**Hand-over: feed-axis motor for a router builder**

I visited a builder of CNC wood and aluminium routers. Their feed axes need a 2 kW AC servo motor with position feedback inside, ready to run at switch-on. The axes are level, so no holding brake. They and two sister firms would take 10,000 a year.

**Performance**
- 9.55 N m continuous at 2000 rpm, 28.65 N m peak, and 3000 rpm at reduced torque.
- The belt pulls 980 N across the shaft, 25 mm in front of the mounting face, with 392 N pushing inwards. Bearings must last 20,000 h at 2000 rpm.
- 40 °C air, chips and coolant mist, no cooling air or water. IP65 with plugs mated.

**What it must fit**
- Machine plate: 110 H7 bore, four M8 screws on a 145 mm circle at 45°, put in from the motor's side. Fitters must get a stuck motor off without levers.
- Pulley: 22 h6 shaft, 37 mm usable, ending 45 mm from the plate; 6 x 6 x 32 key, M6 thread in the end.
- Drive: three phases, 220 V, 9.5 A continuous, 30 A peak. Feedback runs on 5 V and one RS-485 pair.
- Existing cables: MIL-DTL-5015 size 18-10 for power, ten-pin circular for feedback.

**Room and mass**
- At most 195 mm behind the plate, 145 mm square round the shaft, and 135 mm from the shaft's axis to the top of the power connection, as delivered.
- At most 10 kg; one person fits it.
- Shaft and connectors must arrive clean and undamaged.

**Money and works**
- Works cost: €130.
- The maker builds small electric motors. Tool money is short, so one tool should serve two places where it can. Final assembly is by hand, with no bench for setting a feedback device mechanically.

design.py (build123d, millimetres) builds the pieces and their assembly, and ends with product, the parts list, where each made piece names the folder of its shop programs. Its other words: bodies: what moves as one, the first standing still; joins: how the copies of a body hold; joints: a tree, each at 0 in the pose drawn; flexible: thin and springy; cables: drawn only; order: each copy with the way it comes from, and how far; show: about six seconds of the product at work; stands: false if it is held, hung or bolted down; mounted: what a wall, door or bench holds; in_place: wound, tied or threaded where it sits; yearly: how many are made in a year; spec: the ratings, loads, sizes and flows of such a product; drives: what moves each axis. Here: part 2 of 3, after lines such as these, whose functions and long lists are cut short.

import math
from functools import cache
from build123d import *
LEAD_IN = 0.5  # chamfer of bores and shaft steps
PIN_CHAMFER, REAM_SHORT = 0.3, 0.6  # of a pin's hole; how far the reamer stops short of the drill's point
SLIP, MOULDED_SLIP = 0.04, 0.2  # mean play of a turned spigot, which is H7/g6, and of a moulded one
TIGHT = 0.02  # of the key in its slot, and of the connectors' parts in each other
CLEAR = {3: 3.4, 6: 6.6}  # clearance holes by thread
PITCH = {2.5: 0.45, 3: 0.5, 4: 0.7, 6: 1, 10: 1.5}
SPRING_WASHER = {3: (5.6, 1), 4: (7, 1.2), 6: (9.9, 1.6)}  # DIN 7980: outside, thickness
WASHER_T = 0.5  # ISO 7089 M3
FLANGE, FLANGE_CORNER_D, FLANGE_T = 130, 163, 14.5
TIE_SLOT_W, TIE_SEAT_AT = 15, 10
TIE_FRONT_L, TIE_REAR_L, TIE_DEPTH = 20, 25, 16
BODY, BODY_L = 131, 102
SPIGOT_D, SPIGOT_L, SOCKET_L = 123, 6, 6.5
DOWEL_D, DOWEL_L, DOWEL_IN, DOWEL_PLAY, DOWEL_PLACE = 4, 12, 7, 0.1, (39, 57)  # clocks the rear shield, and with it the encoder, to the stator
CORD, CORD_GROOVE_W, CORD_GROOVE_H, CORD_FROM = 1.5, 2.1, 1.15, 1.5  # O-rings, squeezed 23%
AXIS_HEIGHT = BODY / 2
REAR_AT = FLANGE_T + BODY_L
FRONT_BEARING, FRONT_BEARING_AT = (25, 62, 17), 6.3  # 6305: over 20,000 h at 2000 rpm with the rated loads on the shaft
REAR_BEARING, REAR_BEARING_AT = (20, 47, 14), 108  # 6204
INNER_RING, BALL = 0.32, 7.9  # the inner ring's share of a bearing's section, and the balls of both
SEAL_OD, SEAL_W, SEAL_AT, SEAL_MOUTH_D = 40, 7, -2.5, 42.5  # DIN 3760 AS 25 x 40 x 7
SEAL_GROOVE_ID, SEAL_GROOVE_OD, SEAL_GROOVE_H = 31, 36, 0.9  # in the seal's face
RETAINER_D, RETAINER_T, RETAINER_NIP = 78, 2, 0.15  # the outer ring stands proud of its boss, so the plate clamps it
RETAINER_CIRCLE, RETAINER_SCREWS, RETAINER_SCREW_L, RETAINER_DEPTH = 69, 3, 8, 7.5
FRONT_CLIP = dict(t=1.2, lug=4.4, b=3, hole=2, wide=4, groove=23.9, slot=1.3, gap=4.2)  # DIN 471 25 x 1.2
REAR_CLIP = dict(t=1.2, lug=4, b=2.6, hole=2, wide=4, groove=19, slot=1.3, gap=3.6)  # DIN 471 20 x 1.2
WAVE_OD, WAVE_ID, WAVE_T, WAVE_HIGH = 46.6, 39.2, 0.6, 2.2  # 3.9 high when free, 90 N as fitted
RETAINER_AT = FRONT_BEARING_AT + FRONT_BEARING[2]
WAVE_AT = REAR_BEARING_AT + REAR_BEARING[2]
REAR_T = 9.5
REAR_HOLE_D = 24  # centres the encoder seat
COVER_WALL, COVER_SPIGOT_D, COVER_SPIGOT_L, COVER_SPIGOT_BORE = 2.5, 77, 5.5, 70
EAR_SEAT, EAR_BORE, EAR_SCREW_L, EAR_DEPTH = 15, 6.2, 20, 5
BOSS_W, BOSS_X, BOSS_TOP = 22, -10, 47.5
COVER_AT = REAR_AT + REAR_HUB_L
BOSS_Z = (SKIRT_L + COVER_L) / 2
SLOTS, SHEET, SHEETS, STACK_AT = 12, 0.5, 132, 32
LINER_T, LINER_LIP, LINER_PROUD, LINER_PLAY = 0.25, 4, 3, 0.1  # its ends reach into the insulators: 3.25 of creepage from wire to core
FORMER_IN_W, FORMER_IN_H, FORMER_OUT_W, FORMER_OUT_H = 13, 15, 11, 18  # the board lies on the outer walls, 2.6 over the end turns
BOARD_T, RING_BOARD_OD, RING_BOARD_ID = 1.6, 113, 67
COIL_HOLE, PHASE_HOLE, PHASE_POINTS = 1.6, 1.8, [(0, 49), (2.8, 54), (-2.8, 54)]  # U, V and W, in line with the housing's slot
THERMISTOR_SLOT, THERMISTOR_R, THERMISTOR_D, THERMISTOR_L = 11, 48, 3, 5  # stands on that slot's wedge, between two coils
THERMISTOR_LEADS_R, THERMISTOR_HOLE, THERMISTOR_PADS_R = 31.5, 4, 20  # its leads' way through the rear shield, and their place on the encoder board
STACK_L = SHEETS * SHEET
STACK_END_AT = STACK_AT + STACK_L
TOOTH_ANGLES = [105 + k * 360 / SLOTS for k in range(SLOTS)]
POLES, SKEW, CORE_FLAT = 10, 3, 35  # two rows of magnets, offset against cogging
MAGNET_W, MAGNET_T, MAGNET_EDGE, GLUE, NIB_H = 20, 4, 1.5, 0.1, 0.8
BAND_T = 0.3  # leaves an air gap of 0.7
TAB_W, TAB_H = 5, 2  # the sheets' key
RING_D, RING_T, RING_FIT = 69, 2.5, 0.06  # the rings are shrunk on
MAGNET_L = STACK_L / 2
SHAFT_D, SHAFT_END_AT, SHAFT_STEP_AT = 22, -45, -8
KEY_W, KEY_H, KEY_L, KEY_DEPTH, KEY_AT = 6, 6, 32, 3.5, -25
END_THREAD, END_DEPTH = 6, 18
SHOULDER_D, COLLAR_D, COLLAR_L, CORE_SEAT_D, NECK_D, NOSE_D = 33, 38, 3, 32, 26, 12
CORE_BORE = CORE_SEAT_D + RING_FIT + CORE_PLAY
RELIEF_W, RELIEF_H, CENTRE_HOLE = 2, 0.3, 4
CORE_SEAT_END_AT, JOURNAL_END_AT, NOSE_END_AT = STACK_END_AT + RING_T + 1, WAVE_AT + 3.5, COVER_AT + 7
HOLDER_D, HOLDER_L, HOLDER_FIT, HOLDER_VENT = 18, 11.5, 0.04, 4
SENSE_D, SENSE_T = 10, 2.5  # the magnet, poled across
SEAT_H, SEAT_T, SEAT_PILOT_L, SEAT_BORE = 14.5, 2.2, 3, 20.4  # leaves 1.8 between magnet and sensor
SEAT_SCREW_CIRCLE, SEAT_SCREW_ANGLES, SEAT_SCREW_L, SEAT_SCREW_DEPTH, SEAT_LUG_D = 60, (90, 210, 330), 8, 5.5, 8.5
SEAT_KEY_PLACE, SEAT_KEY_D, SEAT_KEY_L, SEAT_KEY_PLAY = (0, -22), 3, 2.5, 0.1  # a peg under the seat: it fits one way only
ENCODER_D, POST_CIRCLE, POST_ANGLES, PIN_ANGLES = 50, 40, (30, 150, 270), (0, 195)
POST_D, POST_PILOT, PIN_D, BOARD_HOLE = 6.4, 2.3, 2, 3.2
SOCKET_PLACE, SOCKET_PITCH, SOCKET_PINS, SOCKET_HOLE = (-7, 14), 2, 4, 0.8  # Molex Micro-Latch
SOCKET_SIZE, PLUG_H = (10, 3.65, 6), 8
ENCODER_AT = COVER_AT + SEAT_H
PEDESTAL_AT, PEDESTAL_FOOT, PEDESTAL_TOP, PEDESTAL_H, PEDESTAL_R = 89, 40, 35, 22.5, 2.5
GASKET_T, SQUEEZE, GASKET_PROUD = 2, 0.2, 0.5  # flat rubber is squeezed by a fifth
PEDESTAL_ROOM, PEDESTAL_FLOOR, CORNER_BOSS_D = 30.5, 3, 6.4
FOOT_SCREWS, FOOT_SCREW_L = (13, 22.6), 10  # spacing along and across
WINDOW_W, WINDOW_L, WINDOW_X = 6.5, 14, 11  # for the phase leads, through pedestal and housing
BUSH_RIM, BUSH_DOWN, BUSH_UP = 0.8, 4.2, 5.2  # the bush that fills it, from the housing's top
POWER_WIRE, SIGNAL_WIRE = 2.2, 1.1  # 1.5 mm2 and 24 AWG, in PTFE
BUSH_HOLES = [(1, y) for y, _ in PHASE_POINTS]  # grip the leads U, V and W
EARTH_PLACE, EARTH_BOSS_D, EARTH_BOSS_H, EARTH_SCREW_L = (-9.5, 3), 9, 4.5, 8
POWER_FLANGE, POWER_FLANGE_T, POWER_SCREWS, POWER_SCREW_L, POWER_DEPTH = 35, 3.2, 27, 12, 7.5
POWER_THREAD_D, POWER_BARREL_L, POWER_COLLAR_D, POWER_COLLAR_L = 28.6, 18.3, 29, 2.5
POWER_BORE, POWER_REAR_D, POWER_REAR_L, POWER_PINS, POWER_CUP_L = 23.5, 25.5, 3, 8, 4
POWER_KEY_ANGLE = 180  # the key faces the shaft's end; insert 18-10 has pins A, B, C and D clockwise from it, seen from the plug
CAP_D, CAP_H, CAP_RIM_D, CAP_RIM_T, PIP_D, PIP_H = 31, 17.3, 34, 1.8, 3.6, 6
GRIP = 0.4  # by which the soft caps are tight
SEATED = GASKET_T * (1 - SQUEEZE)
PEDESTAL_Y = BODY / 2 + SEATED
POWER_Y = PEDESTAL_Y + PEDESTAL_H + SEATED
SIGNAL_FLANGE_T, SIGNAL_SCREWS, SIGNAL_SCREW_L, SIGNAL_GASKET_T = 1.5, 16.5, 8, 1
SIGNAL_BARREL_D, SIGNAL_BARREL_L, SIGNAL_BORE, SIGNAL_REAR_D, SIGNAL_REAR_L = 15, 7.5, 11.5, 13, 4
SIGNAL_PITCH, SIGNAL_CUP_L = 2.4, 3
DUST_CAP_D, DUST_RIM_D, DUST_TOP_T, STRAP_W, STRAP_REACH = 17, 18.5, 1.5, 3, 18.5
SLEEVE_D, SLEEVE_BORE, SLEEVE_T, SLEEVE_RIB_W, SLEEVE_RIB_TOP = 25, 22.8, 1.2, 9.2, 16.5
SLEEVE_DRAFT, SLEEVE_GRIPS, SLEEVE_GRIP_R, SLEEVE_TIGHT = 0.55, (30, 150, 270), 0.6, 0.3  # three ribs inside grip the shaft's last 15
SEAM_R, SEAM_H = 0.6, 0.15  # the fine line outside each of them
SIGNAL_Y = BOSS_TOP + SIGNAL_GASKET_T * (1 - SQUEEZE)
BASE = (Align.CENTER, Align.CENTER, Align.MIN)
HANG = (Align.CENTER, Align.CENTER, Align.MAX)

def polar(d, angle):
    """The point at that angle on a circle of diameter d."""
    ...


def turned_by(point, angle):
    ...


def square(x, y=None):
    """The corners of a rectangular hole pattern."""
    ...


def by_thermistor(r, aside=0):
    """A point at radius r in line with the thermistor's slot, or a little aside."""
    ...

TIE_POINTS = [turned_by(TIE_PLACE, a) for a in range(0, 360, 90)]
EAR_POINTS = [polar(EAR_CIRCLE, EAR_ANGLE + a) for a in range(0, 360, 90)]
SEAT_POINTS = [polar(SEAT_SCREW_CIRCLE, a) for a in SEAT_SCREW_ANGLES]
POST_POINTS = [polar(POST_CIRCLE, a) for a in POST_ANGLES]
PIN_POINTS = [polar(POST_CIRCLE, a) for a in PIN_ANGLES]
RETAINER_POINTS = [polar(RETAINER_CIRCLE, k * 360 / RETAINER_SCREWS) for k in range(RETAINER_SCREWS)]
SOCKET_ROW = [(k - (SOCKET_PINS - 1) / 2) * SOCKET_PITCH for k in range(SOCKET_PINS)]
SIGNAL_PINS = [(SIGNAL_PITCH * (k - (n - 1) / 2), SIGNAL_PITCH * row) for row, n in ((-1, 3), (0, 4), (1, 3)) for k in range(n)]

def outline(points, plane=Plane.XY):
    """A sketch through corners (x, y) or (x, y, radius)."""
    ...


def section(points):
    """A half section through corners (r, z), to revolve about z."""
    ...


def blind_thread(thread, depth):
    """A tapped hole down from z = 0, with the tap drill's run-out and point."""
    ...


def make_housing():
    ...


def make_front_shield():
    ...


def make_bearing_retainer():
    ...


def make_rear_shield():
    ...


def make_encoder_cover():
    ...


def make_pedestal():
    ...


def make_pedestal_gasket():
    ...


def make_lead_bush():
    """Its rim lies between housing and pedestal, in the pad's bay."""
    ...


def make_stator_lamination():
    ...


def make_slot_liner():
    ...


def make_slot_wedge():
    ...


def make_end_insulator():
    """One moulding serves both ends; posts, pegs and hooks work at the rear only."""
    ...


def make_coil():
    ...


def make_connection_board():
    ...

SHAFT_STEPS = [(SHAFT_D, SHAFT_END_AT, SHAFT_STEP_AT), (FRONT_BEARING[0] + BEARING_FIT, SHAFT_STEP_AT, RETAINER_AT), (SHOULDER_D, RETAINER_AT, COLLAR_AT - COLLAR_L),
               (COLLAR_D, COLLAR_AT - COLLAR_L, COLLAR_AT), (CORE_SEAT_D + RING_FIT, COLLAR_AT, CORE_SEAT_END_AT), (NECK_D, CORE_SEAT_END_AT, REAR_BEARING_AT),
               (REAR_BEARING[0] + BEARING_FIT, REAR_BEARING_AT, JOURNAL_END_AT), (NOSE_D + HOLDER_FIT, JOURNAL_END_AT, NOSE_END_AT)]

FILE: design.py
# Its grooves: diameter, from, width; two for circlips, three as run-outs for the grinding wheel
SHAFT_GROOVES = [(FRONT_CLIP["groove"], FRONT_BEARING_AT - FRONT_CLIP["t"], FRONT_CLIP["slot"]), (REAR_CLIP["groove"], WAVE_AT, REAR_CLIP["slot"]),
                 (FRONT_BEARING[0] - 2 * RELIEF_H, RETAINER_AT - RELIEF_W, RELIEF_W), (REAR_BEARING[0] - 2 * RELIEF_H, REAR_BEARING_AT, RELIEF_W),
                 (SHAFT_D - 2 * RELIEF_H, SHAFT_STEP_AT - RELIEF_W, RELIEF_W)]
SHAFT_CHAMFERS = {0: (1, 1), 1: (0.8, 2.5)}  # by step: height, and length over height; the second leads the seal's lip on
TAB_SLOT_W, TAB_SLOT_FLOOR, TAB_SLOT_AT = TAB_W + 0.1, CORE_SEAT_D / 2 - TAB_H - 0.3, STACK_AT + 0.2


def shaft_contour(ground=(), stock=0):
    """The turned outline (r, z), with a chamfer on each step; the steps in ground carry stock."""
    points, sizes = [], [0, *[d for d, _, _ in SHAFT_STEPS], 0]
    for k, (d, start, end) in enumerate(SHAFT_STEPS):
        r, more = d / 2, stock * (k in ground)
        edge, slope = SHAFT_CHAMFERS.get(k, (LEAD_IN, 1))
        points += [(r - edge, start), (r + more, start + (edge + more) * slope)] if sizes[k] < d else [(r + more, start)]
        points += [(r + more, end - edge - more), (r - edge, end)] if sizes[k + 2] < d else [(r + more, end)]
    return points


def make_shaft():
    with BuildPart() as shaft:
        revolve(section([(0, SHAFT_END_AT), *shaft_contour(), (CENTRE_HOLE / 2, NOSE_END_AT), (0, NOSE_END_AT - CENTRE_HOLE / 2 * math.sqrt(3))]), Axis.Z)
        for d, at, width in SHAFT_GROOVES:
            revolve(section([(d / 2, at), (COLLAR_D / 2, at), (COLLAR_D / 2, at + width), (d / 2, at + width)]), Axis.Z, mode=Mode.SUBTRACT)
        with BuildSketch(Plane.XZ.offset(KEY_DEPTH - SHAFT_D / 2)):
            with Locations((0, KEY_AT)):
                SlotOverall(KEY_L, KEY_W - TIGHT, rotation=90)  # P9
        extrude(amount=-KEY_H, mode=Mode.SUBTRACT)
        with BuildSketch(Plane.XZ.offset(-TAB_SLOT_FLOOR)):  # for the sheets' tabs, open to the rear
            SlotCenterPoint((0, (TAB_SLOT_AT + CORE_SEAT_END_AT) / 2), (0, CORE_SEAT_END_AT), TAB_SLOT_W)
        extrude(amount=-KEY_H, mode=Mode.SUBTRACT)
        with Locations(Location((0, 0, SHAFT_END_AT), (180, 0, 0))):
            add(blind_thread(END_THREAD, END_DEPTH), mode=Mode.SUBTRACT)
            Cone(0, END_THREAD / 2 + 1, (END_THREAD / 2 + 1) * math.sqrt(3), align=HANG, mode=Mode.SUBTRACT)
    return shaft.part


def core_outline():
    """Ten flats for the magnets with a nib between them, half the skew off the key."""
    x = MAGNET_W / 2 + GLUE
    pole = [(x, CORE_FLAT + NIB_H, 0.3), (x, CORE_FLAT), (-x, CORE_FLAT), (-x, CORE_FLAT + NIB_H, 0.3)]
    return [turned_by(p, k * 360 / POLES + SKEW / 2) for k in range(POLES) for p in pole]


def core_bore():
    with BuildSketch() as bore:
        Circle(CORE_BORE / 2)
        with Locations((0, CORE_SEAT_D / 2)):
            RectangleRounded(TAB_W, 2 * TAB_H, 0.4, mode=Mode.SUBTRACT)
    return bore.sketch


def make_rotor_lamination():
    with BuildPart() as sheet:
        with BuildSketch():
            add(outline(core_outline()))
            add(core_bore(), mode=Mode.SUBTRACT)
        extrude(amount=SHEET)
    return sheet.part


def make_balance_ring():
    bore = CORE_SEAT_D / 2
    with BuildPart() as ring:
        revolve(section([(bore, 0), (RING_D / 2, 0), (RING_D / 2, RING_T), (bore + 0.3, RING_T), (bore, RING_T - 0.3)]), Axis.Z)
    return ring.part


def make_magnet():
    with BuildPart() as magnet:
        with BuildSketch():
            with BuildLine():
                Polyline((-MAGNET_W / 2, MAGNET_EDGE), (-MAGNET_W / 2, 0), (MAGNET_W / 2, 0), (MAGNET_W / 2, MAGNET_EDGE))
                ThreePointArc((MAGNET_W / 2, MAGNET_EDGE), (0, MAGNET_T), (-MAGNET_W / 2, MAGNET_EDGE))
            make_face()
        extrude(amount=MAGNET_L)
    return magnet.part


def make_rotor_band():
    with BuildPart() as band:
        Cylinder(CORE_FLAT + MAGNET_T + BAND_T, STACK_L, align=BASE)
        Cylinder(CORE_FLAT + MAGNET_T, STACK_L, align=BASE, mode=Mode.SUBTRACT)
    return band.part


HOLDER_DEPTH = NOSE_END_AT - COVER_AT
HOLDER_BORE = [(NOSE_D / 2 + LEAD_IN, 0), (NOSE_D / 2, LEAD_IN), (NOSE_D / 2, HOLDER_DEPTH), (HOLDER_VENT / 2, HOLDER_DEPTH)]
HOLDER_POCKET = [(SENSE_D / 2 + 0.33, HOLDER_L), (SENSE_D / 2 + 0.03, HOLDER_L - 0.3), (SENSE_D / 2 + 0.03, HOLDER_L - SENSE_T), (HOLDER_VENT / 2, HOLDER_L - SENSE_T)]


def make_magnet_holder():
    with BuildPart() as holder:
        revolve(section([*HOLDER_BORE, *HOLDER_POCKET[::-1], (HOLDER_D / 2 - LEAD_IN, HOLDER_L), (HOLDER_D / 2, HOLDER_L - LEAD_IN), (HOLDER_D / 2, LEAD_IN), (HOLDER_D / 2 - LEAD_IN, 0)]), Axis.Z)
    return holder.part


@cache
def make_encoder_seat():
    r, pilot, lean = ENCODER_D / 2, (REAR_HOLE_D - MOULDED_SLIP) / 2, 0.2
    with BuildPart() as seat:
        revolve(section([(SEAT_BORE / 2 - 0.1, -SEAT_PILOT_L), (pilot - 0.3, -SEAT_PILOT_L), (pilot, 0.3 - SEAT_PILOT_L), (pilot, 0), (r + lean, 0), (r, SEAT_H),
                         (r - SEAT_T + lean, SEAT_H), (r - SEAT_T, SEAT_T, 0.8), (SEAT_BORE / 2, SEAT_T)]), Axis.Z)
        with BuildSketch():
            with PolarLocations(SEAT_SCREW_CIRCLE / 2 - 1.5, len(SEAT_POINTS), SEAT_SCREW_ANGLES[0]):
                SlotCenterToCenter(3, SEAT_LUG_D)
            Circle(r - 1, mode=Mode.SUBTRACT)
        extrude(amount=SEAT_T, taper=1)
        with BuildSketch(Plane.XY.offset(SEAT_T / 2)):
            with Locations(*POST_POINTS):
                Circle(POST_D / 2 + lean)
            with Locations(*[Location(polar(POST_CIRCLE + 3, a), a) for a in PIN_ANGLES]):
                SlotCenterToCenter(3, PIN_D + 0.8)
        extrude(amount=SEAT_H - SEAT_T / 2, taper=1)
        with Locations(*[(*p, SEAT_H) for p in PIN_POINTS]):
            Cone(PIN_D / 2, PIN_D / 2 - 0.05, BOARD_T, align=BASE)
        with Locations(*[(*p, SEAT_H) for p in POST_POINTS]):
            Cone(POST_PILOT / 2 - 0.1, POST_PILOT / 2, SEAT_H - SEAT_T - 1, align=HANG, mode=Mode.SUBTRACT)
        with Locations(*SEAT_POINTS):
            Cone(CLEAR[3] / 2, CLEAR[3] / 2 + 0.05, SEAT_T, align=BASE, mode=Mode.SUBTRACT)
        with Locations(SEAT_KEY_PLACE):
            Cone(SEAT_KEY_D / 2 - 0.03, SEAT_KEY_D / 2, SEAT_KEY_L, align=HANG)
        chamfer(seat.edges(Select.LAST).sort_by(Axis.Z)[0], PIN_CHAMFER)
    return seat.part


def make_encoder_board():
    with BuildPart() as board:
        with BuildSketch():
            Circle(ENCODER_D / 2)
            for points, d in ((POST_POINTS, BOARD_HOLE), (PIN_POINTS, PIN_D + 0.1), ([(SOCKET_PLACE[0] + x, SOCKET_PLACE[1]) for x in SOCKET_ROW], SOCKET_HOLE),
                              ([by_thermistor(THERMISTOR_PADS_R, side) for side in (-1, 1)], SOCKET_HOLE)):
                with Locations(*points):
                    Circle(d / 2, mode=Mode.SUBTRACT)
        extrude(amount=BOARD_T)
    return board.part


CAP_DEPTH = POWER_BARREL_L - POWER_COLLAR_L


@cache
def make_power_cap():
    bore, rim = (POWER_THREAD_D - GRIP) / 2, CAP_H - CAP_RIM_T
    with BuildPart() as cap:
        revolve(section([(0, CAP_DEPTH), (bore, CAP_DEPTH, 0.5), (bore + 0.15, 0.3), (bore + 0.45, 0), (CAP_D / 2 - 0.15, 0), (CAP_D / 2, rim, 0.5),
                         (CAP_RIM_D / 2, rim), (CAP_RIM_D / 2 - 0.1, CAP_H, 0.5), (PIP_D / 2, CAP_H, 0.5), (PIP_D / 2 - 0.3, CAP_H + PIP_H), (0, CAP_H + PIP_H)]), Axis.Z)
    return cap.part


SLEEVE_DEPTH = SHAFT_STEP_AT - SHAFT_END_AT


def sleeve_body(d, width, top, length, corner=0.5):
    """Round, with a channel over the key, and narrower toward the closed end."""
    with BuildPart() as body:
        Cone(d / 2, d / 2 - length * math.tan(math.radians(SLEEVE_DRAFT)), length, align=BASE)
        with BuildSketch():
            RectangleRounded(width, top, corner, align=(Align.CENTER, Align.MIN))
        extrude(amount=length, taper=SLEEVE_DRAFT)
    return body.part


@cache
def make_shaft_sleeve():
    length = SLEEVE_DEPTH + SLEEVE_T
    lean = SLEEVE_DEPTH * math.tan(math.radians(SLEEVE_DRAFT))
    with BuildPart() as room:
        add(sleeve_body(SLEEVE_BORE, SLEEVE_RIB_W - 2 * SLEEVE_T + GRIP, SLEEVE_RIB_TOP - SLEEVE_T, SLEEVE_DEPTH))
        with Locations(*[polar(SHAFT_D - SLEEVE_TIGHT + 2 * (SLEEVE_GRIP_R + lean), a) for a in SLEEVE_GRIPS]):
            Cone(SLEEVE_GRIP_R, SLEEVE_GRIP_R + lean, SLEEVE_DEPTH, align=BASE, mode=Mode.SUBTRACT)
    with BuildPart() as sleeve:
        add(sleeve_body(SLEEVE_D, SLEEVE_RIB_W, SLEEVE_RIB_TOP, length, SLEEVE_T))
        chamfer(sleeve.faces().sort_by(Axis.Z)[-1].edges(), 0.4)
        with Locations(*[polar(SLEEVE_D + 2 * (SEAM_H - SEAM_R), a) for a in SLEEVE_GRIPS]):
            Cone(SEAM_R, SEAM_R - lean, SLEEVE_DEPTH, align=BASE)
        add(room.part, mode=Mode.SUBTRACT)
    return sleeve.part


# Bought parts


def make_power_receptacle():
    top = POWER_FLANGE_T + POWER_BARREL_L
    with BuildPart() as shell:
        with BuildSketch():
            RectangleRounded(POWER_FLANGE, POWER_FLANGE, PEDESTAL_R)
            with Locations(*square(POWER_SCREWS)):
                Circle(BOARD_HOLE / 2, mode=Mode.SUBTRACT)
        extrude(amount=POWER_FLANGE_T)
        Cylinder(POWER_COLLAR_D / 2, POWER_FLANGE_T + POWER_COLLAR_L, align=BASE)
        Cylinder(POWER_THREAD_D / 2, top, align=BASE)  # 1 1/8-18 UNEF
        chamfer(shell.edges().sort_by(Axis.Z)[-1], 0.7)
        Cylinder(POWER_REAR_D / 2, POWER_REAR_L, align=HANG)
        Hole(POWER_BORE / 2)
        with Locations((POWER_BORE / 2, 0, top - 1)):  # the plug's key
            Box(2, 1.6, 13, align=HANG)
    return shell.part


def insert(d, low, high, pins, pin_d):
    with BuildPart() as part:
        with BuildSketch(Plane.XY.offset(low)):
            Circle((d + TIGHT) / 2)
            with Locations(*pins):
                Circle((pin_d - TIGHT) / 2, mode=Mode.SUBTRACT)
        extrude(amount=high - low)
    return part.part


def contact(d, top, rear, cup_d, cup_l):
    """A pin with its solder cup."""
    with BuildPart() as pin:
        revolve(section([(0, top), (d / 2, top, 0.4 * d), (d / 2, -rear), (cup_d / 2, -rear), (cup_d / 2, -rear - cup_l), (0.35 * cup_d, -rear - cup_l),
                         (0.35 * cup_d, -rear - 0.5), (0, -rear - 0.5)]), Axis.Z)
    return pin.part


def make_power_insert():
    return insert(POWER_BORE, -POWER_REAR_L, POWER_FLANGE_T + 3, square(POWER_PINS), 2.4)


def make_power_pin():
    return contact(2.4, POWER_BARREL_L, POWER_REAR_L, 3.8, POWER_CUP_L)


def make_receptacle_gasket():
    with BuildPart() as gasket:
        with BuildSketch():
            RectangleRounded(POWER_FLANGE + 2 * GASKET_PROUD, POWER_FLANGE + 2 * GASKET_PROUD, PEDESTAL_R)
            Circle(POWER_REAR_D / 2 + 0.5, mode=Mode.SUBTRACT)
            with Locations(*square(POWER_SCREWS)):
                Circle(CLEAR[3] / 2, mode=Mode.SUBTRACT)
        extrude(amount=GASKET_T)
    return gasket.part


def signal_flange(hole):
    with BuildSketch() as sketch:
        RectangleRounded(BOSS_W, BOSS_W, 1)
        Circle(hole / 2, mode=Mode.SUBTRACT)
        with Locations(*square(SIGNAL_SCREWS)):
            Circle(2.7 / 2, mode=Mode.SUBTRACT)
    return sketch.sketch


def make_encoder_receptacle():
    with BuildPart() as shell:
        extrude(signal_flange(SIGNAL_BORE), SIGNAL_FLANGE_T)
        Cylinder(SIGNAL_BARREL_D / 2, SIGNAL_FLANGE_T + SIGNAL_BARREL_L, align=BASE)
        Cylinder(SIGNAL_REAR_D / 2, SIGNAL_REAR_L, align=HANG)
        Hole(SIGNAL_BORE / 2)
        with Locations((SIGNAL_BORE / 2, 0, SIGNAL_BARREL_L + 1)):  # the plug's key
            Box(1.2, 1.2, 5, align=HANG)
    return shell.part


def make_encoder_insert():
    return insert(SIGNAL_BORE, -SIGNAL_REAR_L, SIGNAL_FLANGE_T, SIGNAL_PINS, 0.8)


def make_encoder_pin():
    return contact(0.8, SIGNAL_BARREL_L, SIGNAL_REAR_L, 1.8, SIGNAL_CUP_L)


def make_encoder_cap():
    """The cap, the flange's gasket and the strap between them are one piece of rubber."""
    roof = SIGNAL_FLANGE_T + SIGNAL_BARREL_L
    top, under = roof + DUST_TOP_T, -SIGNAL_GASKET_T
    bow = (top - under) / 2
    with BuildPart() as cap:
        extrude(signal_flange(SIGNAL_REAR_D + 0.4), under)
        revolve(section([(0, top), (DUST_RIM_D / 2, top, 0.4), (DUST_RIM_D / 2, roof), (DUST_CAP_D / 2, roof), (DUST_CAP_D / 2, SIGNAL_FLANGE_T + 0.7),
                         (SIGNAL_BARREL_D / 2, SIGNAL_FLANGE_T + 0.7), (SIGNAL_BARREL_D / 2, roof), (0, roof)]), Axis.Z)
        with Locations((0, DUST_RIM_D / 2, roof)):  # the pull tab
            Box(STRAP_W + 1, 5, DUST_TOP_T, align=BASE)
        with BuildSketch(Plane.YZ):
            with Locations((bow - STRAP_REACH, under + bow)):
                SlotCenterPoint((bow, 0), (0, 0), 2 * bow)
                SlotCenterPoint((bow, 0), (0, 0), 2 * (bow - SIGNAL_GASKET_T), mode=Mode.SUBTRACT)
            with Locations((1 - DUST_RIM_D / 2, 0)):
                Rectangle(2 * BOSS_W, 2 * BOSS_W, align=(Align.MIN, Align.CENTER), mode=Mode.SUBTRACT)
        extrude(amount=STRAP_W / 2, both=True)
    return cap.part


def make_board_socket():
    length, width, height = SOCKET_SIZE
    with BuildPart() as part:
        Box(length, width, height, align=BASE)
        with Locations((0, 0, 1.5)):
            Box(length - 1, width - 1, height, align=BASE, mode=Mode.SUBTRACT)
            with Locations((0, -width / 2)):  # the key's slot
                Box(length / 2, width / 2, height, align=BASE, mode=Mode.SUBTRACT)
        with Locations(*[(x, 0) for x in SOCKET_ROW]):
            Box(0.5, 0.5, 3.2, align=HANG)
    return part.part


def make_board_plug():
    length, width, _ = SOCKET_SIZE
    with BuildPart() as plug:
        with BuildSketch(Plane.XY.offset(1.5)):
            Rectangle(length - 1 + TIGHT, width - 1 + TIGHT)
            with Locations((0, 0.5 - width / 2)):
                Rectangle(length / 2 - 0.2, 1)
        extrude(amount=PLUG_H - 1.5)
        with Locations(*[(x, 0, PLUG_H) for x in SOCKET_ROW]):
            Box(1.4, 1.6, 2, align=HANG, mode=Mode.SUBTRACT)
    return plug.part


LUG_T, LUG_REACH, LUG_TUBE = 1.6, 14, 4.2


def make_earth_lug():
    palm, barrel = 8, 7
    with BuildPart() as lug:
        with BuildSketch():
            Circle(palm / 2)
            with Locations((palm / 4, 0)):
                Rectangle(palm / 2 + 0.2, palm)
            Circle(4.3 / 2, mode=Mode.SUBTRACT)
        extrude(amount=LUG_T)
        with BuildSketch(Plane.YZ.offset(palm / 2)):
            with Locations((0, LUG_T / 2)):
                RectangleRounded(palm, LUG_T, 0.2 * LUG_T)
        with BuildSketch(Plane.YZ.offset(LUG_REACH - barrel)):
            with Locations((0, LUG_TUBE / 2)):
                RectangleRounded(LUG_TUBE, LUG_TUBE, LUG_TUBE / 2 - 0.02)
        loft()
        with Locations(Location((LUG_REACH, 0, LUG_TUBE / 2), (0, 90, 0))):
            Cylinder(LUG_TUBE / 2, barrel, align=HANG)
            Cylinder(2.6 / 2, barrel, align=HANG, mode=Mode.SUBTRACT)
    return lug.part


def bearing_ring(size, outer):
    bore, outside, width = size
    split = (bore + INNER_RING * (outside - bore)) / 2
    with BuildPart() as ring:
        Cylinder(outside / 2 if outer else split, width, align=BASE)
        Hole(split + 0.05 if outer else bore / 2)
        chamfer(ring.edges().filter_by(GeomType.CIRCLE).group_by(SortBy.RADIUS)[-1 if outer else 0], 0.6)
        with Locations((0, 0, width / 2)):
            Torus((bore + outside) / 4, BALL / 2 + (0 if outer else 0.02), mode=Mode.ADD if outer else Mode.SUBTRACT)
    return ring.part


def make_shaft_seal():
    r, h, w = FRONT_BEARING[0] / 2, (SEAL_OD - FRONT_BEARING[0]) / 2, SEAL_W
    case = [(0.93, 0), (1, 0.1), (1, 0.9), (0.93, 1), (0.76, 1), (0.72, 0.95), (0.72, 0.28)]
    lip = [(0.3, 0.28), (0.25, 0.42), (0.3, 0.56), (0.3, 0.76), (0.36, 0.8), (0.36, 0.88), (0.3, 0.95), (0.23, 0.95),
           (0, 0.72), (0.205, 0.28), (0.21, 0.18), (0, 0.1), (0, 0.04), (0.22, 0.02), (0.25, 0)]
    with BuildPart() as seal:
        with BuildSketch(Plane.XZ):
            add(outline([(r + a * h, b * w) for a, b in case] + [(r + a * w, b * w) for a, b in lip]))
            with Locations((r + 0.34 * w, 0.66 * w)):
                Circle(0.07 * w)  # the garter spring
            with Locations(((SEAL_GROOVE_ID + SEAL_GROOVE_OD) / 4, 0)):
                RectangleRounded((SEAL_GROOVE_OD - SEAL_GROOVE_ID) / 2, 2 * SEAL_GROOVE_H, 0.6, mode=Mode.SUBTRACT)
        revolve(axis=Axis.Z)
    return seal.part


def o_ring(seat_d):
    with BuildPart() as ring:
        Torus((seat_d - CORD) / 2, CORD / 2)
    return ring.part


def make_wave_washer():
    wave = (WAVE_HIGH - WAVE_T) / 2
    rims = [Edge.make_spline([(*polar(d, a), wave + wave * math.cos(math.radians(3 * a))) for a in range(0, 360, 10)], periodic=True) for d in (WAVE_ID, WAVE_OD)]
    with BuildPart() as washer:
        extrude(Face.make_surface_from_curves(*rims), amount=WAVE_T, dir=(0, 0, 1))
    return washer.part


def shaft_circlip(t, lug, b, hole, wide, groove, slot, gap):
    inner, across = groove / 2, gap / 2 + wide / 2
    with BuildPart() as ring:
        with BuildSketch() as flat:
            with Locations((0, 0.2 * b)):
                Circle(inner + 0.8 * b)
            with Locations((-across, -0.6 * inner), (across, -0.6 * inner)):
                Rectangle(wide, inner + lug, align=(Align.CENTER, Align.MAX))
            Circle(inner + lug, mode=Mode.INTERSECT)
            Circle(inner, mode=Mode.SUBTRACT)
            Rectangle(gap, inner + 2 * lug, align=(Align.CENTER, Align.MAX), mode=Mode.SUBTRACT)
            fillet(flat.vertices(), 0.15 * b)
            down = math.sqrt((inner + lug - hole) ** 2 - across**2)
            with Locations((-across, -down), (across, -down)):
                Circle(hole / 2, mode=Mode.SUBTRACT)
        extrude(amount=t)
    return ring.part


def make_key():
    with BuildPart() as key:
        with BuildSketch():
            SlotOverall(KEY_L, KEY_W)
        extrude(amount=KEY_H)
        chamfer(key.edges().filter_by(Plane.XY), 0.3)
    return key.part


def make_dowel():
    """ISO 2338."""
    with BuildPart() as dowel:
        Cylinder(DOWEL_D / 2, DOWEL_L, align=BASE)
        chamfer(dowel.edges().filter_by(GeomType.CIRCLE), 0.4)
    return dowel.part


def make_thermistor():
    with BuildPart() as thermistor:
        Cylinder(THERMISTOR_D / 2, THERMISTOR_L, align=BASE)
    return thermistor.part


def make_sensor_magnet():
    with BuildPart() as magnet:
        Cylinder(SENSE_D / 2, SENSE_T, align=BASE)
        chamfer(magnet.edges().filter_by(GeomType.CIRCLE), 0.2)
    return magnet.part


def cap_screw(d, length):
    """ISO 4762."""
    head, key = {2.5: (4.5, 2), 3: (5.5, 2.5), 4: (7, 3), 6: (10, 5)}[d]
    tip = 0.6 * PITCH[d]
    with BuildPart() as screw:
        revolve(section([(0, d), (head / 2, d, d / 8), (head / 2, 0), (d / 2, 0), (d / 2, tip - length), (d / 2 - tip, -length), (0, -length)]), Axis.Z)
        with BuildSketch(Plane.XY.offset(d)):
            RegularPolygon(key / 2, 6, major_radius=False)
        extrude(amount=-0.55 * d, mode=Mode.SUBTRACT)
    return screw.part


def pan_screw(d, length, point):
    """ISO 7045 M3, or a tapping screw of 2.9 with its longer point."""
    with BuildPart() as screw:
        revolve(section([(0, 2.4), (2.75, 2.4, 1.3), (2.75, 0), (d / 2, 0), (d / 2, point - length), (d / 2 - min(point, 1.1), -length), (0, -length)]), Axis.Z)
        with BuildSketch(Plane.XY.offset(2.4)):
            Rectangle(3, 0.7)
            Rectangle(0.7, 3)
        extrude(amount=-1.4, mode=Mode.SUBTRACT)
    return screw.part


def spring_washer(d):
    outside, t = SPRING_WASHER[d]
    with BuildPart() as washer:
        Cylinder(outside / 2, t, align=BASE)
        Hole(d / 2 + 0.05)
        with Locations(Location((outside / 2, 0, t / 2), (30, 0, 0))):
            Box(outside / 2, 0.12 * t + 0.1, 4 * t, mode=Mode.SUBTRACT)
    return washer.part


def make_washer():
    with BuildPart() as washer:
        Cylinder(7 / 2, WASHER_T, align=BASE)
        Hole(3.2 / 2)
    return washer.part


# Places
MOTOR = Location(Plane((0, 0, AXIS_HEIGHT), x_dir=(0, 1, 0), z_dir=(1, 0, 0)))
FORWARD = Rot(0, 180, 0)


def along(at, point=(0, 0), turn=0):
    """A place in the motor's cross-section at a station."""
    return MOTOR * Pos(*point, at) * Rot(0, 0, turn)


def on_pedestal(height, point=(0, 0)):
    return Pos(PEDESTAL_AT + point[0], point[1], AXIS_HEIGHT + height)


def on_boss(height, point=(0, 0)):
    return Pos(COVER_AT + BOSS_Z + point[0], BOSS_X + point[1], AXIS_HEIGHT + height)


CORD_MIDDLE = CORD_FROM + CORD_GROOVE_W / 2
EARTH_Y = PEDESTAL_Y + EARTH_BOSS_H
FLOOR_Y = PEDESTAL_Y + PEDESTAL_FLOOR
POWER_FACE_Y = POWER_Y + POWER_FLANGE_T
LOCK_3, LOCK_4, LOCK_6 = (SPRING_WASHER[d][1] for d in (3, 4, 6))

if __name__ == "__main__":
    stator_sheet, rotor_sheet, liner, insulator, coil = make_stator_lamination(), make_rotor_lamination(), make_slot_liner(), make_end_insulator(), make_coil()
    magnet, ring, body_seal, power_pin, encoder_pin = make_magnet(), make_balance_ring(), o_ring(SPIGOT_D), make_power_pin(), make_encoder_pin()
    lock_3, lock_6, washer, wedge, retainer_screw = spring_washer(3), spring_washer(6), make_washer(), make_slot_wedge(), cap_screw(3, RETAINER_SCREW_L)
    front_screw, rear_screw, cover_screw = cap_screw(6, TIE_FRONT_L), cap_screw(6, TIE_REAR_L), cap_screw(3, EAR_SCREW_L)
    foot_screw, seat_screw, signal_screw = cap_screw(3, FOOT_SCREW_L), cap_screw(3, SEAT_SCREW_L), cap_screw(2.5, SIGNAL_SCREW_L)
    power_screw, board_screw = pan_screw(3, POWER_SCREW_L, 0.35), pan_screw(2.9, 9.5, 2.3)
    assembly = Compound(children=[
        along(FLANGE_T) * make_housing(),  # Housing-1
        along(0) * make_front_shield(),  # Front shield-1
        along(REAR_AT) * make_rear_shield(),  # Rear shield-1
        along(REAR_AT - DOWEL_IN, DOWEL_PLACE) * make_dowel(),  # Shield dowel-1
        along(COVER_AT) * make_encoder_cover(),  # Encoder cover-1
        *[along(TIE_SEAT_AT, p) * FORWARD * lock_6 for p in TIE_POINTS],  # Spring washer M6
        *[along(REAR_AT + REAR_T, p) * lock_6 for p in TIE_POINTS],  # Spring washer M6
        *[along(TIE_SEAT_AT - LOCK_6, p) * FORWARD * front_screw for p in TIE_POINTS],  # Front screw
        *[along(REAR_AT + REAR_T + LOCK_6, p) * rear_screw for p in TIE_POINTS],  # Rear screw
        *[along(COVER_AT + EAR_SEAT + LOCK_3, p) * cover_screw for p in EAR_POINTS],  # Cover screw
        *[along(at) * body_seal for at in (FLANGE_T + CORD_MIDDLE, REAR_AT - CORD_MIDDLE)],  # Shield O-ring
        along(COVER_AT + CORD_MIDDLE) * o_ring(COVER_SPIGOT_D),  # Cover O-ring-1
        *[along(STACK_AT + k * SHEET) * stator_sheet for k in range(SHEETS)],  # Stator lamination
        *[along(STACK_AT - LINER_PROUD, turn=k * 360 / SLOTS) * liner for k in range(SLOTS)],  # Slot liner
        *[along(STACK_AT - LINER_PROUD, turn=k * 360 / SLOTS) * wedge for k in range(SLOTS)],  # Slot wedge
        along(STACK_AT) * FORWARD * insulator,  # End insulator-1
        along(STACK_END_AT) * insulator,  # End insulator-2
        *[along(STACK_AT, turn=a - 90) * coil for a in TOOTH_ANGLES],  # Coil
        along(STACK_END_AT + FORMER_OUT_H) * make_connection_board(),  # Connection board-1
        along(STACK_END_AT + LINER_PROUD, by_thermistor(THERMISTOR_R)) * make_thermistor(),  # Thermistor-1
        along(0) * make_shaft(),  # Shaft-1
        along(KEY_AT, (0, SHAFT_D / 2 - KEY_DEPTH)) * Rot(-90, 0, 90) * make_key(),  # Key-1
        along(SHAFT_STEP_AT) * FORWARD * make_shaft_sleeve(),  # Shaft sleeve-1
        *[along(at) * FORWARD * ring for at in (STACK_AT, STACK_END_AT + RING_T)],  # Balance ring
        *[along(STACK_AT + k * SHEET) * rotor_sheet for k in range(SHEETS // 2)],  # Rotor lamination
        *[along(STACK_AT + (k + 1) * SHEET) * FORWARD * rotor_sheet for k in range(SHEETS // 2, SHEETS)],  # Rotor lamination
        *[along(STACK_AT + row * MAGNET_L, turn=k * 360 / POLES + SKEW * (0.5 - row)) * Pos(0, CORE_FLAT) * magnet for row in (0, 1) for k in range(POLES)],  # Magnet
        along(STACK_AT) * make_rotor_band(),  # Rotor band-1

        along(FRONT_BEARING_AT) * bearing_ring(FRONT_BEARING, False),  # Front bearing inner ring-1
        along(FRONT_BEARING_AT) * bearing_ring(FRONT_BEARING, True),  # Front bearing outer ring-1
        along(REAR_BEARING_AT) * bearing_ring(REAR_BEARING, False),  # Rear bearing inner ring-1
        along(REAR_BEARING_AT) * bearing_ring(REAR_BEARING, True),  # Rear bearing outer ring-1
        along(RETAINER_AT) * make_bearing_retainer(),  # Bearing retainer-1
        *[along(RETAINER_AT + RETAINER_T, p) * retainer_screw for p in RETAINER_POINTS],  # Retainer screw
        along(FRONT_BEARING_AT - FRONT_CLIP["t"]) * shaft_circlip(**FRONT_CLIP),  # Front circlip-1
        along(WAVE_AT) * shaft_circlip(**REAR_CLIP),  # Rear circlip-1
        along(WAVE_AT) * make_wave_washer(),  # Wave washer-1
        along(SEAL_AT) * make_shaft_seal(),  # Shaft seal-1
        along(COVER_AT) * make_magnet_holder(),  # Magnet holder-1
        along(COVER_AT + HOLDER_L - SENSE_T) * make_sensor_magnet(),  # Sensor magnet-1
        along(COVER_AT) * make_encoder_seat(),  # Encoder seat-1
        *[along(COVER_AT + SEAT_T + WASHER_T + LOCK_3, p) * seat_screw for p in SEAT_POINTS],  # Seat screw
        along(ENCODER_AT) * make_encoder_board(),  # Encoder board-1
        *[along(ENCODER_AT + BOARD_T, p) * board_screw for p in POST_POINTS],  # Board screw
        along(ENCODER_AT + BOARD_T, SOCKET_PLACE) * make_board_socket(),  # Board socket-1
        along(ENCODER_AT + BOARD_T, SOCKET_PLACE) * make_board_plug(),  # Board plug-1
        on_boss(SIGNAL_Y) * make_encoder_receptacle(),  # Encoder receptacle-1
        on_boss(SIGNAL_Y) * make_encoder_insert(),  # Encoder insert-1
        *[on_boss(SIGNAL_Y, p) * encoder_pin for p in SIGNAL_PINS],  # Encoder pin
        on_boss(SIGNAL_Y) * make_encoder_cap(),  # Encoder cap-1
        *[on_boss(SIGNAL_Y + SIGNAL_FLANGE_T, p) * signal_screw for p in square(SIGNAL_SCREWS)],  # Encoder receptacle screw
        on_pedestal(PEDESTAL_Y - (SEATED + GASKET_T) / 2) * make_pedestal_gasket(),  # Pedestal gasket-1
        on_pedestal(BODY / 2, (WINDOW_X, 0)) * make_lead_bush(),  # Lead bush-1
        on_pedestal(PEDESTAL_Y) * make_pedestal(),  # Pedestal-1
        *[on_pedestal(FLOOR_Y, p) * lock_3 for p in square(*FOOT_SCREWS)],  # Spring washer M3
        *[on_pedestal(FLOOR_Y + LOCK_3, p) * foot_screw for p in square(*FOOT_SCREWS)],  # Pedestal screw
        on_pedestal(EARTH_Y, EARTH_PLACE) * make_earth_lug(),  # Earth lug-1
        on_pedestal(EARTH_Y + LUG_T, EARTH_PLACE) * spring_washer(4),  # Spring washer M4-1
        on_pedestal(EARTH_Y + LUG_T + LOCK_4, EARTH_PLACE) * cap_screw(4, EARTH_SCREW_L),  # Earth screw-1
        on_pedestal(POWER_Y - (SEATED + GASKET_T) / 2) * make_receptacle_gasket(),  # Receptacle gasket-1
        on_pedestal(POWER_Y) * Rot(0, 0, POWER_KEY_ANGLE) * make_power_receptacle(),  # Power receptacle-1
        on_pedestal(POWER_Y) * make_power_insert(),  # Power insert-1
        *[on_pedestal(POWER_Y, p) * power_pin for p in square(POWER_PINS)],  # Power pin
        *[on_pedestal(POWER_FACE_Y, p) * washer for p in square(POWER_SCREWS)],  # Washer M3
        *[on_pedestal(POWER_FACE_Y + WASHER_T, p) * lock_3 for p in square(POWER_SCREWS)],  # Spring washer M3
        *[on_pedestal(POWER_FACE_Y + WASHER_T + LOCK_3, p) * power_screw for p in square(POWER_SCREWS)],  # Power receptacle screw
        on_pedestal(POWER_FACE_Y + POWER_COLLAR_L) * make_power_cap(),  # Power cap-1
        *[along(COVER_AT + SEAT_T, p) * washer for p in SEAT_POINTS],  # Washer M3
        *[along(COVER_AT + SEAT_T + WASHER_T, p) * lock_3 for p in SEAT_POINTS],  # Spring washer M3
        *[along(COVER_AT + EAR_SEAT, p) * lock_3 for p in EAR_POINTS],  # Spring washer M3
    ])


def copies(name, count, first=1):
    return [f"{name}-{k}" for k in range(first, first + count)]


def put(names, way, travel):
    return {"put": [names] if isinstance(names, str) else names, "from": way, "travel": travel}


def wire(d, colour, places, first, last):
    """A lead that leaves along first, runs smoothly through its places and arrives along last."""
    points = [place.position for place in places]
    ways = [first, *[(b - a).normalized() + (c - b).normalized() for a, b, c in zip(points, points[1:], points[2:])], last]
    return {"d": d, "finish": f"{colour} plastic", "through": [["frame", list(point), list(way)] for point, way in zip(points, ways)]}


FRONT, REAR, UP, DOWN = [-1, 0, 0], [1, 0, 0], [0, 0, 1], [0, 0, -1]
STATOR_SHEETS, ROTOR_SHEETS = copies("Stator lamination", SHEETS), copies("Rotor lamination", SHEETS)
LINERS, WEDGES, COILS, MAGNETS = copies("Slot liner", SLOTS), copies("Slot wedge", SLOTS), copies("Coil", SLOTS), copies("Magnet", 2 * POLES)
FRONT_BEARING_UNIT = "deep-groove ball bearing 6305-2RZ/C3, 25 x 62 x 17"
POWER_UNIT = "sealed receptacle MS3102R18-10P, 4 pins, 500 V 23 A"
SIGNAL_UNIT = "sealed circular encoder receptacle, 10 pins, 30 V 3 A, flange 22, holes on 16.5, with rubber cap and gasket"
BLACK, ZINC, OXIDE = "black paint", "zinc steel", "blackened steel"
CUP_Y = POWER_Y - POWER_REAR_L - POWER_CUP_L
PIN_XY = {letter: turned_by(p, POWER_KEY_ANGLE) for letter, p in zip("DCBA", square(POWER_PINS))}


# Each power lead's cup, and its loop (x, y, height) in the pedestal, on bends of three diameters. With the loops drawn out, the receptacle
# stands 35 above the pedestal and turns over, for soldering and for the screws under it.
PHASE_SLACK = [
    ("A", [(12.3, -1.3, 8.5), (11.3, -4.8, 12.6), (7.8, -8.9, 15), (3, -12.7, 16.5), (-3.1, -13.6, 16.8), (-7.6, -12.8, 14.2), (-9.6, -10, 10.3), (-8.8, -5.8, 7.7), (-6.2, -1.2, 7.9), (-4, 2.3, 11.5)]),
    ("B", [(11.6, 0.9, 9.2), (8.7, -2.8, 12.5), (4.6, -6, 13.4), (-1.1, -7.4, 13.8), (-7.2, -6.2, 16.4), (-11.8, -1.3, 17.7), (-12.8, 4.4, 15.5), (-9.5, 8.1, 11.3), (-3.5, 8, 9.1), (2, 5.6, 11.3)]),
    ("C", [(10.6, -2.9, 7.9), (6.2, -3.5, 11), (-0.4, -3.8, 11.8), (-6.7, -1.1, 12.5), (-9.4, 4.7, 14.4), (-6.7, 10.8, 15.4), (-0.8, 13.2, 13.6), (4.4, 10.2, 10.3), (6, 4.2, 9), (4.7, -2, 11.8)])]
EARTH_SLACK = ("D", [(10, 3.4, 8.5), (13.1, 2.5, 13.2), (13.1, -0.8, 17.9), (11.3, -5.8, 19.6), (9.1, -11.6, 16.8), (6.1, -13.6, 12.5), (2.4, -12.4, 9.6), (-1.3, -9.1, 9.2), (-3.6, -5.8, 11.8)])
SIGNAL_SLACK = [(2, 13), (17, 2), (13, -17), (-6, -22), (-20, -8), (-17, 13), (BOSS_X, 30)]  # lets the cover stand 80 mm off with the plug in


def phase_lead(colour, k):
    """From the connection board in one quarter circle out between two coils, through the bush, and round the pedestal to its cup."""
    (cup, slack), (x, y), (_, start) = PHASE_SLACK[k], BUSH_HOLES[k], PHASE_POINTS[k]
    radius = BODY / 2 - BUSH_DOWN - start
    centre = PEDESTAL_AT + WINDOW_X + x + radius
    bend = [(along(centre - radius * math.sin(a), (y, start + radius * (1 - math.cos(a)))), [-math.cos(a), 0, math.sin(a)]) for a in map(math.radians, (0, 30, 60, 90))]
    lead = wire(POWER_WIRE, colour, [on_pedestal(BODY / 2 + BUSH_UP, (WINDOW_X + x, y)), *loop(slack, cup)], UP, UP)
    inside = [["frame", list(place.position), way] for place, way in [(along(STACK_END_AT + FORMER_OUT_H, PHASE_POINTS[k]), FRONT), *bend]]
    return {**lead, "through": inside + lead["through"]}


def loop(slack, cup):
    return [*[on_pedestal(PEDESTAL_Y + z, (x, y)) for x, y, z in slack], on_pedestal(CUP_Y, PIN_XY[cup])]


def earth_lead():
    cup, slack = EARTH_SLACK
    return wire(POWER_WIRE, "green", [on_pedestal(EARTH_Y + LUG_TUBE / 2, (EARTH_PLACE[0] + LUG_REACH, EARTH_PLACE[1])), *loop(slack, cup)], REAR, UP)


def signal_lead(colour, way):
    """From the board's plug, once round the dome, to a cup in the middle row of the encoder receptacle."""
    pin, (x, y) = SIGNAL_PINS[6 - way], SOCKET_PLACE
    plane, top = COVER_AT + BOSS_Z + pin[0], ENCODER_AT + BOARD_T + PLUG_H
    plug = [along(top - 1, (x + SOCKET_ROW[way], y)), along(plane - 3, (x + SOCKET_ROW[way] + 1.2, y))]
    return wire(SIGNAL_WIRE, colour, [*plug, *[along(plane, p) for p in SIGNAL_SLACK], on_boss(SIGNAL_Y - SIGNAL_REAR_L - SIGNAL_CUP_L + 1, pin)], REAR, UP)


def thermistor_lead(side):
    """From the winding inward under the connection board, through the rear shield, and over the encoder board's rim."""
    start, bend = STACK_END_AT + LINER_PROUD + THERMISTOR_L, 5
    arcs = [(THERMISTOR_R - bend, start, bend, (0, 45, 90)), (THERMISTOR_LEADS_R + bend, start + 2 * bend, bend, (270, 225, 180)),
            (THERMISTOR_LEADS_R, COVER_AT - 2, 0, (0,)),  # in the shield's hole
            ((THERMISTOR_LEADS_R + THERMISTOR_PADS_R) / 2, ENCODER_AT + BOARD_T, (THERMISTOR_LEADS_R - THERMISTOR_PADS_R) / 2, (0, 45, 90, 135, 180))]
    points = [(r + polar(2 * size, a)[0], at + polar(2 * size, a)[1]) for r, at, size, angles in arcs for a in angles]
    return wire(SIGNAL_WIRE, "white", [along(at, by_thermistor(r, side)) for r, at in points], REAR, FRONT)


product = {
    "name": "AC servo motor, 130 frame, 2 kW",
    "yearly": 10000,
    "pieces": {
        "Housing": {"folder": "housing", "material": "aluminium 6063-T6", "finish": BLACK},
        "Front shield": {"folder": "front_shield", "material": "aluminium A380", "finish": "aluminium", "inside": BLACK},  # painted black all over but for the machined face, pilot and seats
        "Rear shield": {"folder": "rear_shield", "material": "aluminium A380", "finish": BLACK},
        "Encoder cover": {"folder": "encoder_cover", "material": "aluminium A380", "finish": BLACK},
        "Pedestal": {"folder": "pedestal", "material": "aluminium A380", "finish": BLACK},
        "Pedestal gasket": {"folder": "pedestal_gasket", "material": "rubber NBR", "finish": "black rubber"},
        "Lead bush": {"folder": "lead_bush", "material": "silicone", "finish": "black rubber"},
        "Stator lamination": {"folder": "stator_lamination", "material": "electrical steel M400-50A", "finish": "steel"},
        "Slot liner": {"folder": "slot_liner", "material": "PET", "finish": "white plastic"},
        "Slot wedge": {"folder": "slot_wedge", "material": "PA6-GF30 V0", "finish": "#b5552d plastic"},
        "End insulator": {"folder": "end_insulator", "material": "PA6-GF30 V0", "finish": "#e8e0c8 plastic"},
        "Coil": {"folder": "coil", "material": "copper", "finish": "copper", "flexible": True},  # soft enamelled wire, laid round its tooth by a needle winder
        "Connection board": {"folder": "connection_board", "material": "FR4", "finish": "green"},
        "Shaft": {"folder": "shaft", "material": "steel C45", "finish": "bright steel"},
        "Rotor lamination": {"folder": "rotor_lamination", "material": "electrical steel M400-50A", "finish": "steel"},
        "Balance ring": {"folder": "balance_ring", "material": "stainless steel 304", "finish": "stainless steel"},
        "Bearing retainer": {"folder": "bearing_retainer", "material": "steel DC01", "finish": ZINC},
        "Magnet holder": {"folder": "magnet_holder", "material": "brass C360", "finish": "brass"},
        "Encoder seat": {"folder": "encoder_seat", "material": "PBT-GF30", "finish": "black plastic"},
        "Encoder board": {"folder": "encoder_board", "material": "FR4", "finish": "green"},
        "Power cap": {"folder": "power_cap", "material": "TPE", "finish": "#ecd818 plastic"},
        "Shaft sleeve": {"folder": "shaft_sleeve", "material": "LDPE", "finish": "clear", "flexible": True},
        "Magnet": {"bought": "arc magnet 33 x 20 x 4, neodymium N40SH", "material": "neodymium", "finish": "nickel", "grams": 15.7},
        "Rotor band": {"bought": "glass-fibre banding tape in epoxy, 0.3 thick", "material": "glass fibre", "finish": "#c9b56a plastic", "grams": 9},
        "Sensor magnet": {"bought": "disc magnet 10 x 2.5, magnetised across its diameter, neodymium N35SH, to 150 C", "material": "neodymium", "finish": "nickel", "grams": 1.5},
        "Front bearing inner ring": {"bought": FRONT_BEARING_UNIT, "material": "bearing steel", "finish": "steel", "grams": 70},
        "Front bearing outer ring": {"bought": FRONT_BEARING_UNIT, "material": "bearing steel", "finish": "steel", "grams": 160},
        "Rear bearing inner ring": {"bought": "BEARING 6204"},  # both bearings are sealed and greased for life, with C3 clearance for their tight seats and the warm shaft
        "Rear bearing outer ring": {"bought": "BEARING 6204"},
        "Front circlip": {"bought": "shaft circlip DIN 471 25 x 1.2, groove 23.9 x 1.3", "material": "spring steel", "finish": "blackened spring steel", "grams": 1.9, "flexible": True},
        "Rear circlip": {"bought": "shaft circlip DIN 471 20 x 1.2, groove 19 x 1.3", "material": "spring steel", "finish": "blackened spring steel", "grams": 1.3, "flexible": True},
        "Wave washer": {"bought": "wave spring washer for bearing 6204, 46.6 x 39.2 x 0.6, free 3.9, 90 N", "material": "spring steel", "finish": "bright steel", "grams": 2.3, "flexible": True},
        "Shaft seal": {"bought": "rotary shaft seal 25 x 40 x 7, type AS, nbr", "material": "rubber", "finish": "black rubber", "grams": 11.8},
        "Shield O-ring": {"bought": "ORING 120x1.5"},
        "Cover O-ring": {"bought": "ORING 74x1.5"},
        "Key": {"bought": "parallel key DIN6885 A 6 x 6 x 32, steel C45", "material": "steel C45", "finish": "bright steel", "grams": 8.6},
        "Power receptacle": {"bought": POWER_UNIT, "material": "aluminium", "finish": "#23261f paint", "grams": 17},
        "Power insert": {"bought": POWER_UNIT, "material": "bakelite", "finish": "blue plastic", "grams": 6},
        "Power pin": {"bought": POWER_UNIT, "material": "brass", "finish": "silver", "grams": 1},
        "Receptacle gasket": {"bought": "flange gasket for shell 18, 2 thick, NBR", "material": "rubber", "finish": "black rubber", "grams": 1.7},
        "Encoder receptacle": {"bought": SIGNAL_UNIT, "material": "zinc", "finish": "nickel", "grams": 9},
        "Encoder insert": {"bought": SIGNAL_UNIT, "material": "PBT-GF30", "finish": "black plastic", "grams": 0.8},
        "Encoder pin": {"bought": SIGNAL_UNIT, "material": "brass", "finish": "gold", "grams": 0.1},
        "Encoder cap": {"bought": SIGNAL_UNIT, "material": "rubber", "finish": "black rubber", "grams": 1.7},
        "Board socket": {"bought": "header Molex Micro-Latch 53253-0470, 4 pins, 125 V 2 A, to 105 C", "material": "PA6", "finish": "white plastic", "grams": 0.2},
        "Board plug": {"bought": "plug Molex Micro-Latch 51065-0400 with crimp contacts, 125 V 2 A, to 105 C", "material": "PA6", "finish": "white plastic", "grams": 0.2},
        "Earth lug": {"bought": "bare ring terminal 2.5 mm2, M4", "material": "copper, tinned", "finish": "tin", "grams": 1.2},
        "Thermistor": {"bought": "NTC thermistor for motor windings, in a glass-fibre sleeve 3 x 5, insulated for 2.5 kV, to 180 C, two PTFE leads", "material": "glass fibre", "finish": "white plastic", "grams": 0.1},
        "Shield dowel": {"bought": f"ISO2338 {DOWEL_D}x{DOWEL_L}"},
        "Retainer screw": {"bought": f"ISO4762 M3x{RETAINER_SCREW_L}", "finish": ZINC},  # with a locking patch on the thread
        "Front screw": {"bought": f"ISO4762 M6x{TIE_FRONT_L}", "finish": OXIDE},
        "Rear screw": {"bought": f"ISO4762 M6x{TIE_REAR_L}", "finish": OXIDE},
        "Cover screw": {"bought": f"ISO4762 M3x{EAR_SCREW_L}", "finish": OXIDE},
        "Pedestal screw": {"bought": f"ISO4762 M3x{FOOT_SCREW_L}", "finish": ZINC},
        "Seat screw": {"bought": f"ISO4762 M3x{SEAT_SCREW_L}", "finish": ZINC},
        "Earth screw": {"bought": f"ISO4762 M4x{EARTH_SCREW_L}", "finish": ZINC},
        "Encoder receptacle screw": {"bought": f"ISO4762 M2.5x{SIGNAL_SCREW_L}", "finish": ZINC},  # with a locking patch on the thread
        "Power receptacle screw": {"bought": f"ISO7045 M3x{POWER_SCREW_L}", "finish": ZINC},
        "Board screw": {"bought": "TAPPING 2.9x9.5", "finish": ZINC},
        "Washer M3": {"bought": "ISO7089 M3", "finish": ZINC},
        "Spring washer M3": {"bought": "spring lock washer M3, DIN 7980, square section, 3.1 x 5.6 x 1", "material": "steel", "finish": ZINC, "grams": 0.1},
        "Spring washer M4": {"bought": "spring lock washer M4, DIN 7980, square section, 4.1 x 7 x 1.2", "material": "steel", "finish": ZINC, "grams": 0.2},
        "Spring washer M6": {"bought": "spring lock washer M6, DIN 7980, square section, 6.1 x 9.9 x 1.6", "material": "steel", "finish": OXIDE, "grams": 0.5},
    },
    "bodies": {
        "frame": ["Housing-1"],
        "rotor": ["Shaft-1", "Key-1", "Shaft sleeve-1", *copies("Balance ring", 2), *ROTOR_SHEETS, *MAGNETS, "Rotor band-1", "Front bearing inner ring-1",
                  "Rear bearing inner ring-1", "Front circlip-1", "Rear circlip-1", "Magnet holder-1", "Sensor magnet-1"],
    },
    "joins": [
        *[[a, b, "glue"] for stack in (STATOR_SHEETS, ROTOR_SHEETS) for a, b in zip(stack, stack[1:])],  # bonding varnish
        *[[sheet, "Housing-1", "press"] for sheet in STATOR_SHEETS],  # the housing is shrunk on at 180 C; at 100 C the fit still holds over 400 N m and carries the heat
        *[[sheet, "Shaft-1", "glue"] for sheet in ROTOR_SHEETS],  # retaining compound fills the play of bore and tab
        *[[name, STATOR_SHEETS[SHEETS // 2], "glue"] for name in LINERS],  # varnish bonds liners, wedges, insulators and coils to each other and to the whole stack
        *[[wedge, liner, "glue"] for wedge, liner in zip(WEDGES, LINERS)],
        ["Thermistor-1", WEDGES[THERMISTOR_SLOT], "glue"],  # varnish also fills the 0.3 to the coils beside it
        ["End insulator-1", STATOR_SHEETS[0], "glue"], ["End insulator-2", STATOR_SHEETS[-1], "glue"],
        *[[name, insulator, "glue"] for name in COILS for insulator in copies("End insulator", 2)],
        ["Connection board-1", "End insulator-2", "snap"], *[[name, "Connection board-1", "solder"] for name in COILS],
        *[[name, ROTOR_SHEETS[SHEETS // 4 + k // POLES * SHEETS // 2], "glue"] for k, name in enumerate(MAGNETS)],  # each is bonded to all sheets under it
        *[["Rotor band-1", name, "glue"] for name in MAGNETS],
        *[[name, "Shaft-1", "press"] for name in (*copies("Balance ring", 2), "Front bearing inner ring-1", "Rear bearing inner ring-1", "Key-1", "Magnet holder-1", "Shaft sleeve-1")],
        ["Sensor magnet-1", "Magnet holder-1", "glue"],
        ["Shaft seal-1", "Front shield-1", "press"],  # drawn as fitted: its rubber case is 0.2 larger when free
        ["Shield dowel-1", "Housing-1", "press"],
        ["Board socket-1", "Encoder board-1", "solder"],
        ["Board plug-1", "Board socket-1", "press"],  # a keyed plug with a friction lock, which pulls out by hand
        *[[f"{kind} insert-1", name, "press"] for kind, pins in (("Power", 4), ("Encoder", len(SIGNAL_PINS))) for name in (f"{kind} receptacle-1", *copies(f"{kind} pin", pins))],
        ["Power cap-1", "Power receptacle-1", "press"],
    ],
    "joints": [{"name": "shaft", "type": "hinge", "on": "frame", "moves": "rotor", "at": [0, 0, AXIS_HEIGHT], "axis": REAR}],
    "drives": [{"joint": "shaft", "by": ["Coil-1", "Magnet-1"], "rated": 9.55, "peak": 28.65, "speed": 18000, "brake": False}],
    # Power: three phases of 220 V from the drive, 9.5 A rated and 30 A peak, by pins A, B and C of the power receptacle and three leads of
    #   1.5 mm2 to the connection board, which joins four coils in series to a phase and the phases in star. Pin D is earth, to the lug.
    # Encoder: 5 V, 0.1 A from the drive, and one RS-485 pair back to its feedback input, by the encoder receptacle and four leads to the board's plug.
    #   Its chips are good to 125 C and its plug to 105 C, on a shield that reaches 90 C; the controller reports its own temperature and the winding's to the drive.
    # Fuses, the overload trip and the stop circuit (safe torque off) are the drive's; there is no brake and no fan. Heat leaves by housing and flange.
    "cables": [
        *[phase_lead(colour, k) for k, colour in enumerate(("red", "white", "black"))], earth_lead(),
        *[signal_lead(colour, way) for way, colour in enumerate(("red", "black", "blue", "yellow"))],
        *[thermistor_lead(side) for side in (-1, 1)],
    ],
    "order": [
        {"group": "stator", "steps": [
            {"put": STATOR_SHEETS[:1]}, *[put(sheet, REAR, 5) for sheet in STATOR_SHEETS[1:]],
            put(LINERS, REAR, 75), put("End insulator-1", FRONT, 10), put("End insulator-2", REAR, 10),
            {"put": COILS, "in_place": "wound"}, put(WEDGES, REAR, 95), put("Thermistor-1", REAR, 20), put("Connection board-1", REAR, 10)]},
        {"group": "front end", "steps": [
            {"put": ["Front shield-1"]}, put(["Front bearing outer ring-1", "Front bearing inner ring-1"], REAR, 30),
            put("Bearing retainer-1", REAR, 10), put(copies("Retainer screw", RETAINER_SCREWS), REAR, 15), put("Shield O-ring-1", REAR, 20)]},
        {"group": "rotor", "steps": [
            {"put": ["Shaft-1"]}, put("Balance ring-1", REAR, 120), *[put(sheet, REAR, 120) for sheet in ROTOR_SHEETS], put("Balance ring-2", REAR, 50),
            put(MAGNETS[:POLES], FRONT, 80), put(MAGNETS[POLES:], REAR, 80), {"put": ["Rotor band-1"], "in_place": "wound"},
            put(["Rear bearing inner ring-1", "Rear bearing outer ring-1"], REAR, 35), put("Rear circlip-1", REAR, 20),
            put("@front end", FRONT, 80), put("Front circlip-1", FRONT, 55), put("Magnet holder-1", REAR, 15)]},
        {"group": "rear end", "steps": [{"put": ["Rear shield-1"]}, put("Wave washer-1", FRONT, 25), put("Shield O-ring-2", FRONT, 10), put("Cover O-ring-1", REAR, 10)]},
        {"put": ["Housing-1"]}, put("@stator", REAR, 110), put("Shield dowel-1", REAR, 12), put("@rotor", FRONT, 140),
        put(copies("Spring washer M6", 4), FRONT, 20), put(copies("Front screw", 4), FRONT, 40),
        put("@rear end", REAR, 40), put(copies("Spring washer M6", 4, 5), REAR, 25), put(copies("Rear screw", 4), REAR, 40),
        put("Shaft seal-1", FRONT, 55), put("Key-1", UP, 10),
        put("Lead bush-1", UP, 10), put("Pedestal gasket-1", UP, 10), put("Pedestal-1", UP, 10), put(copies("Spring washer M3", 4), UP, 25), put(copies("Pedestal screw", 4), UP, 35),
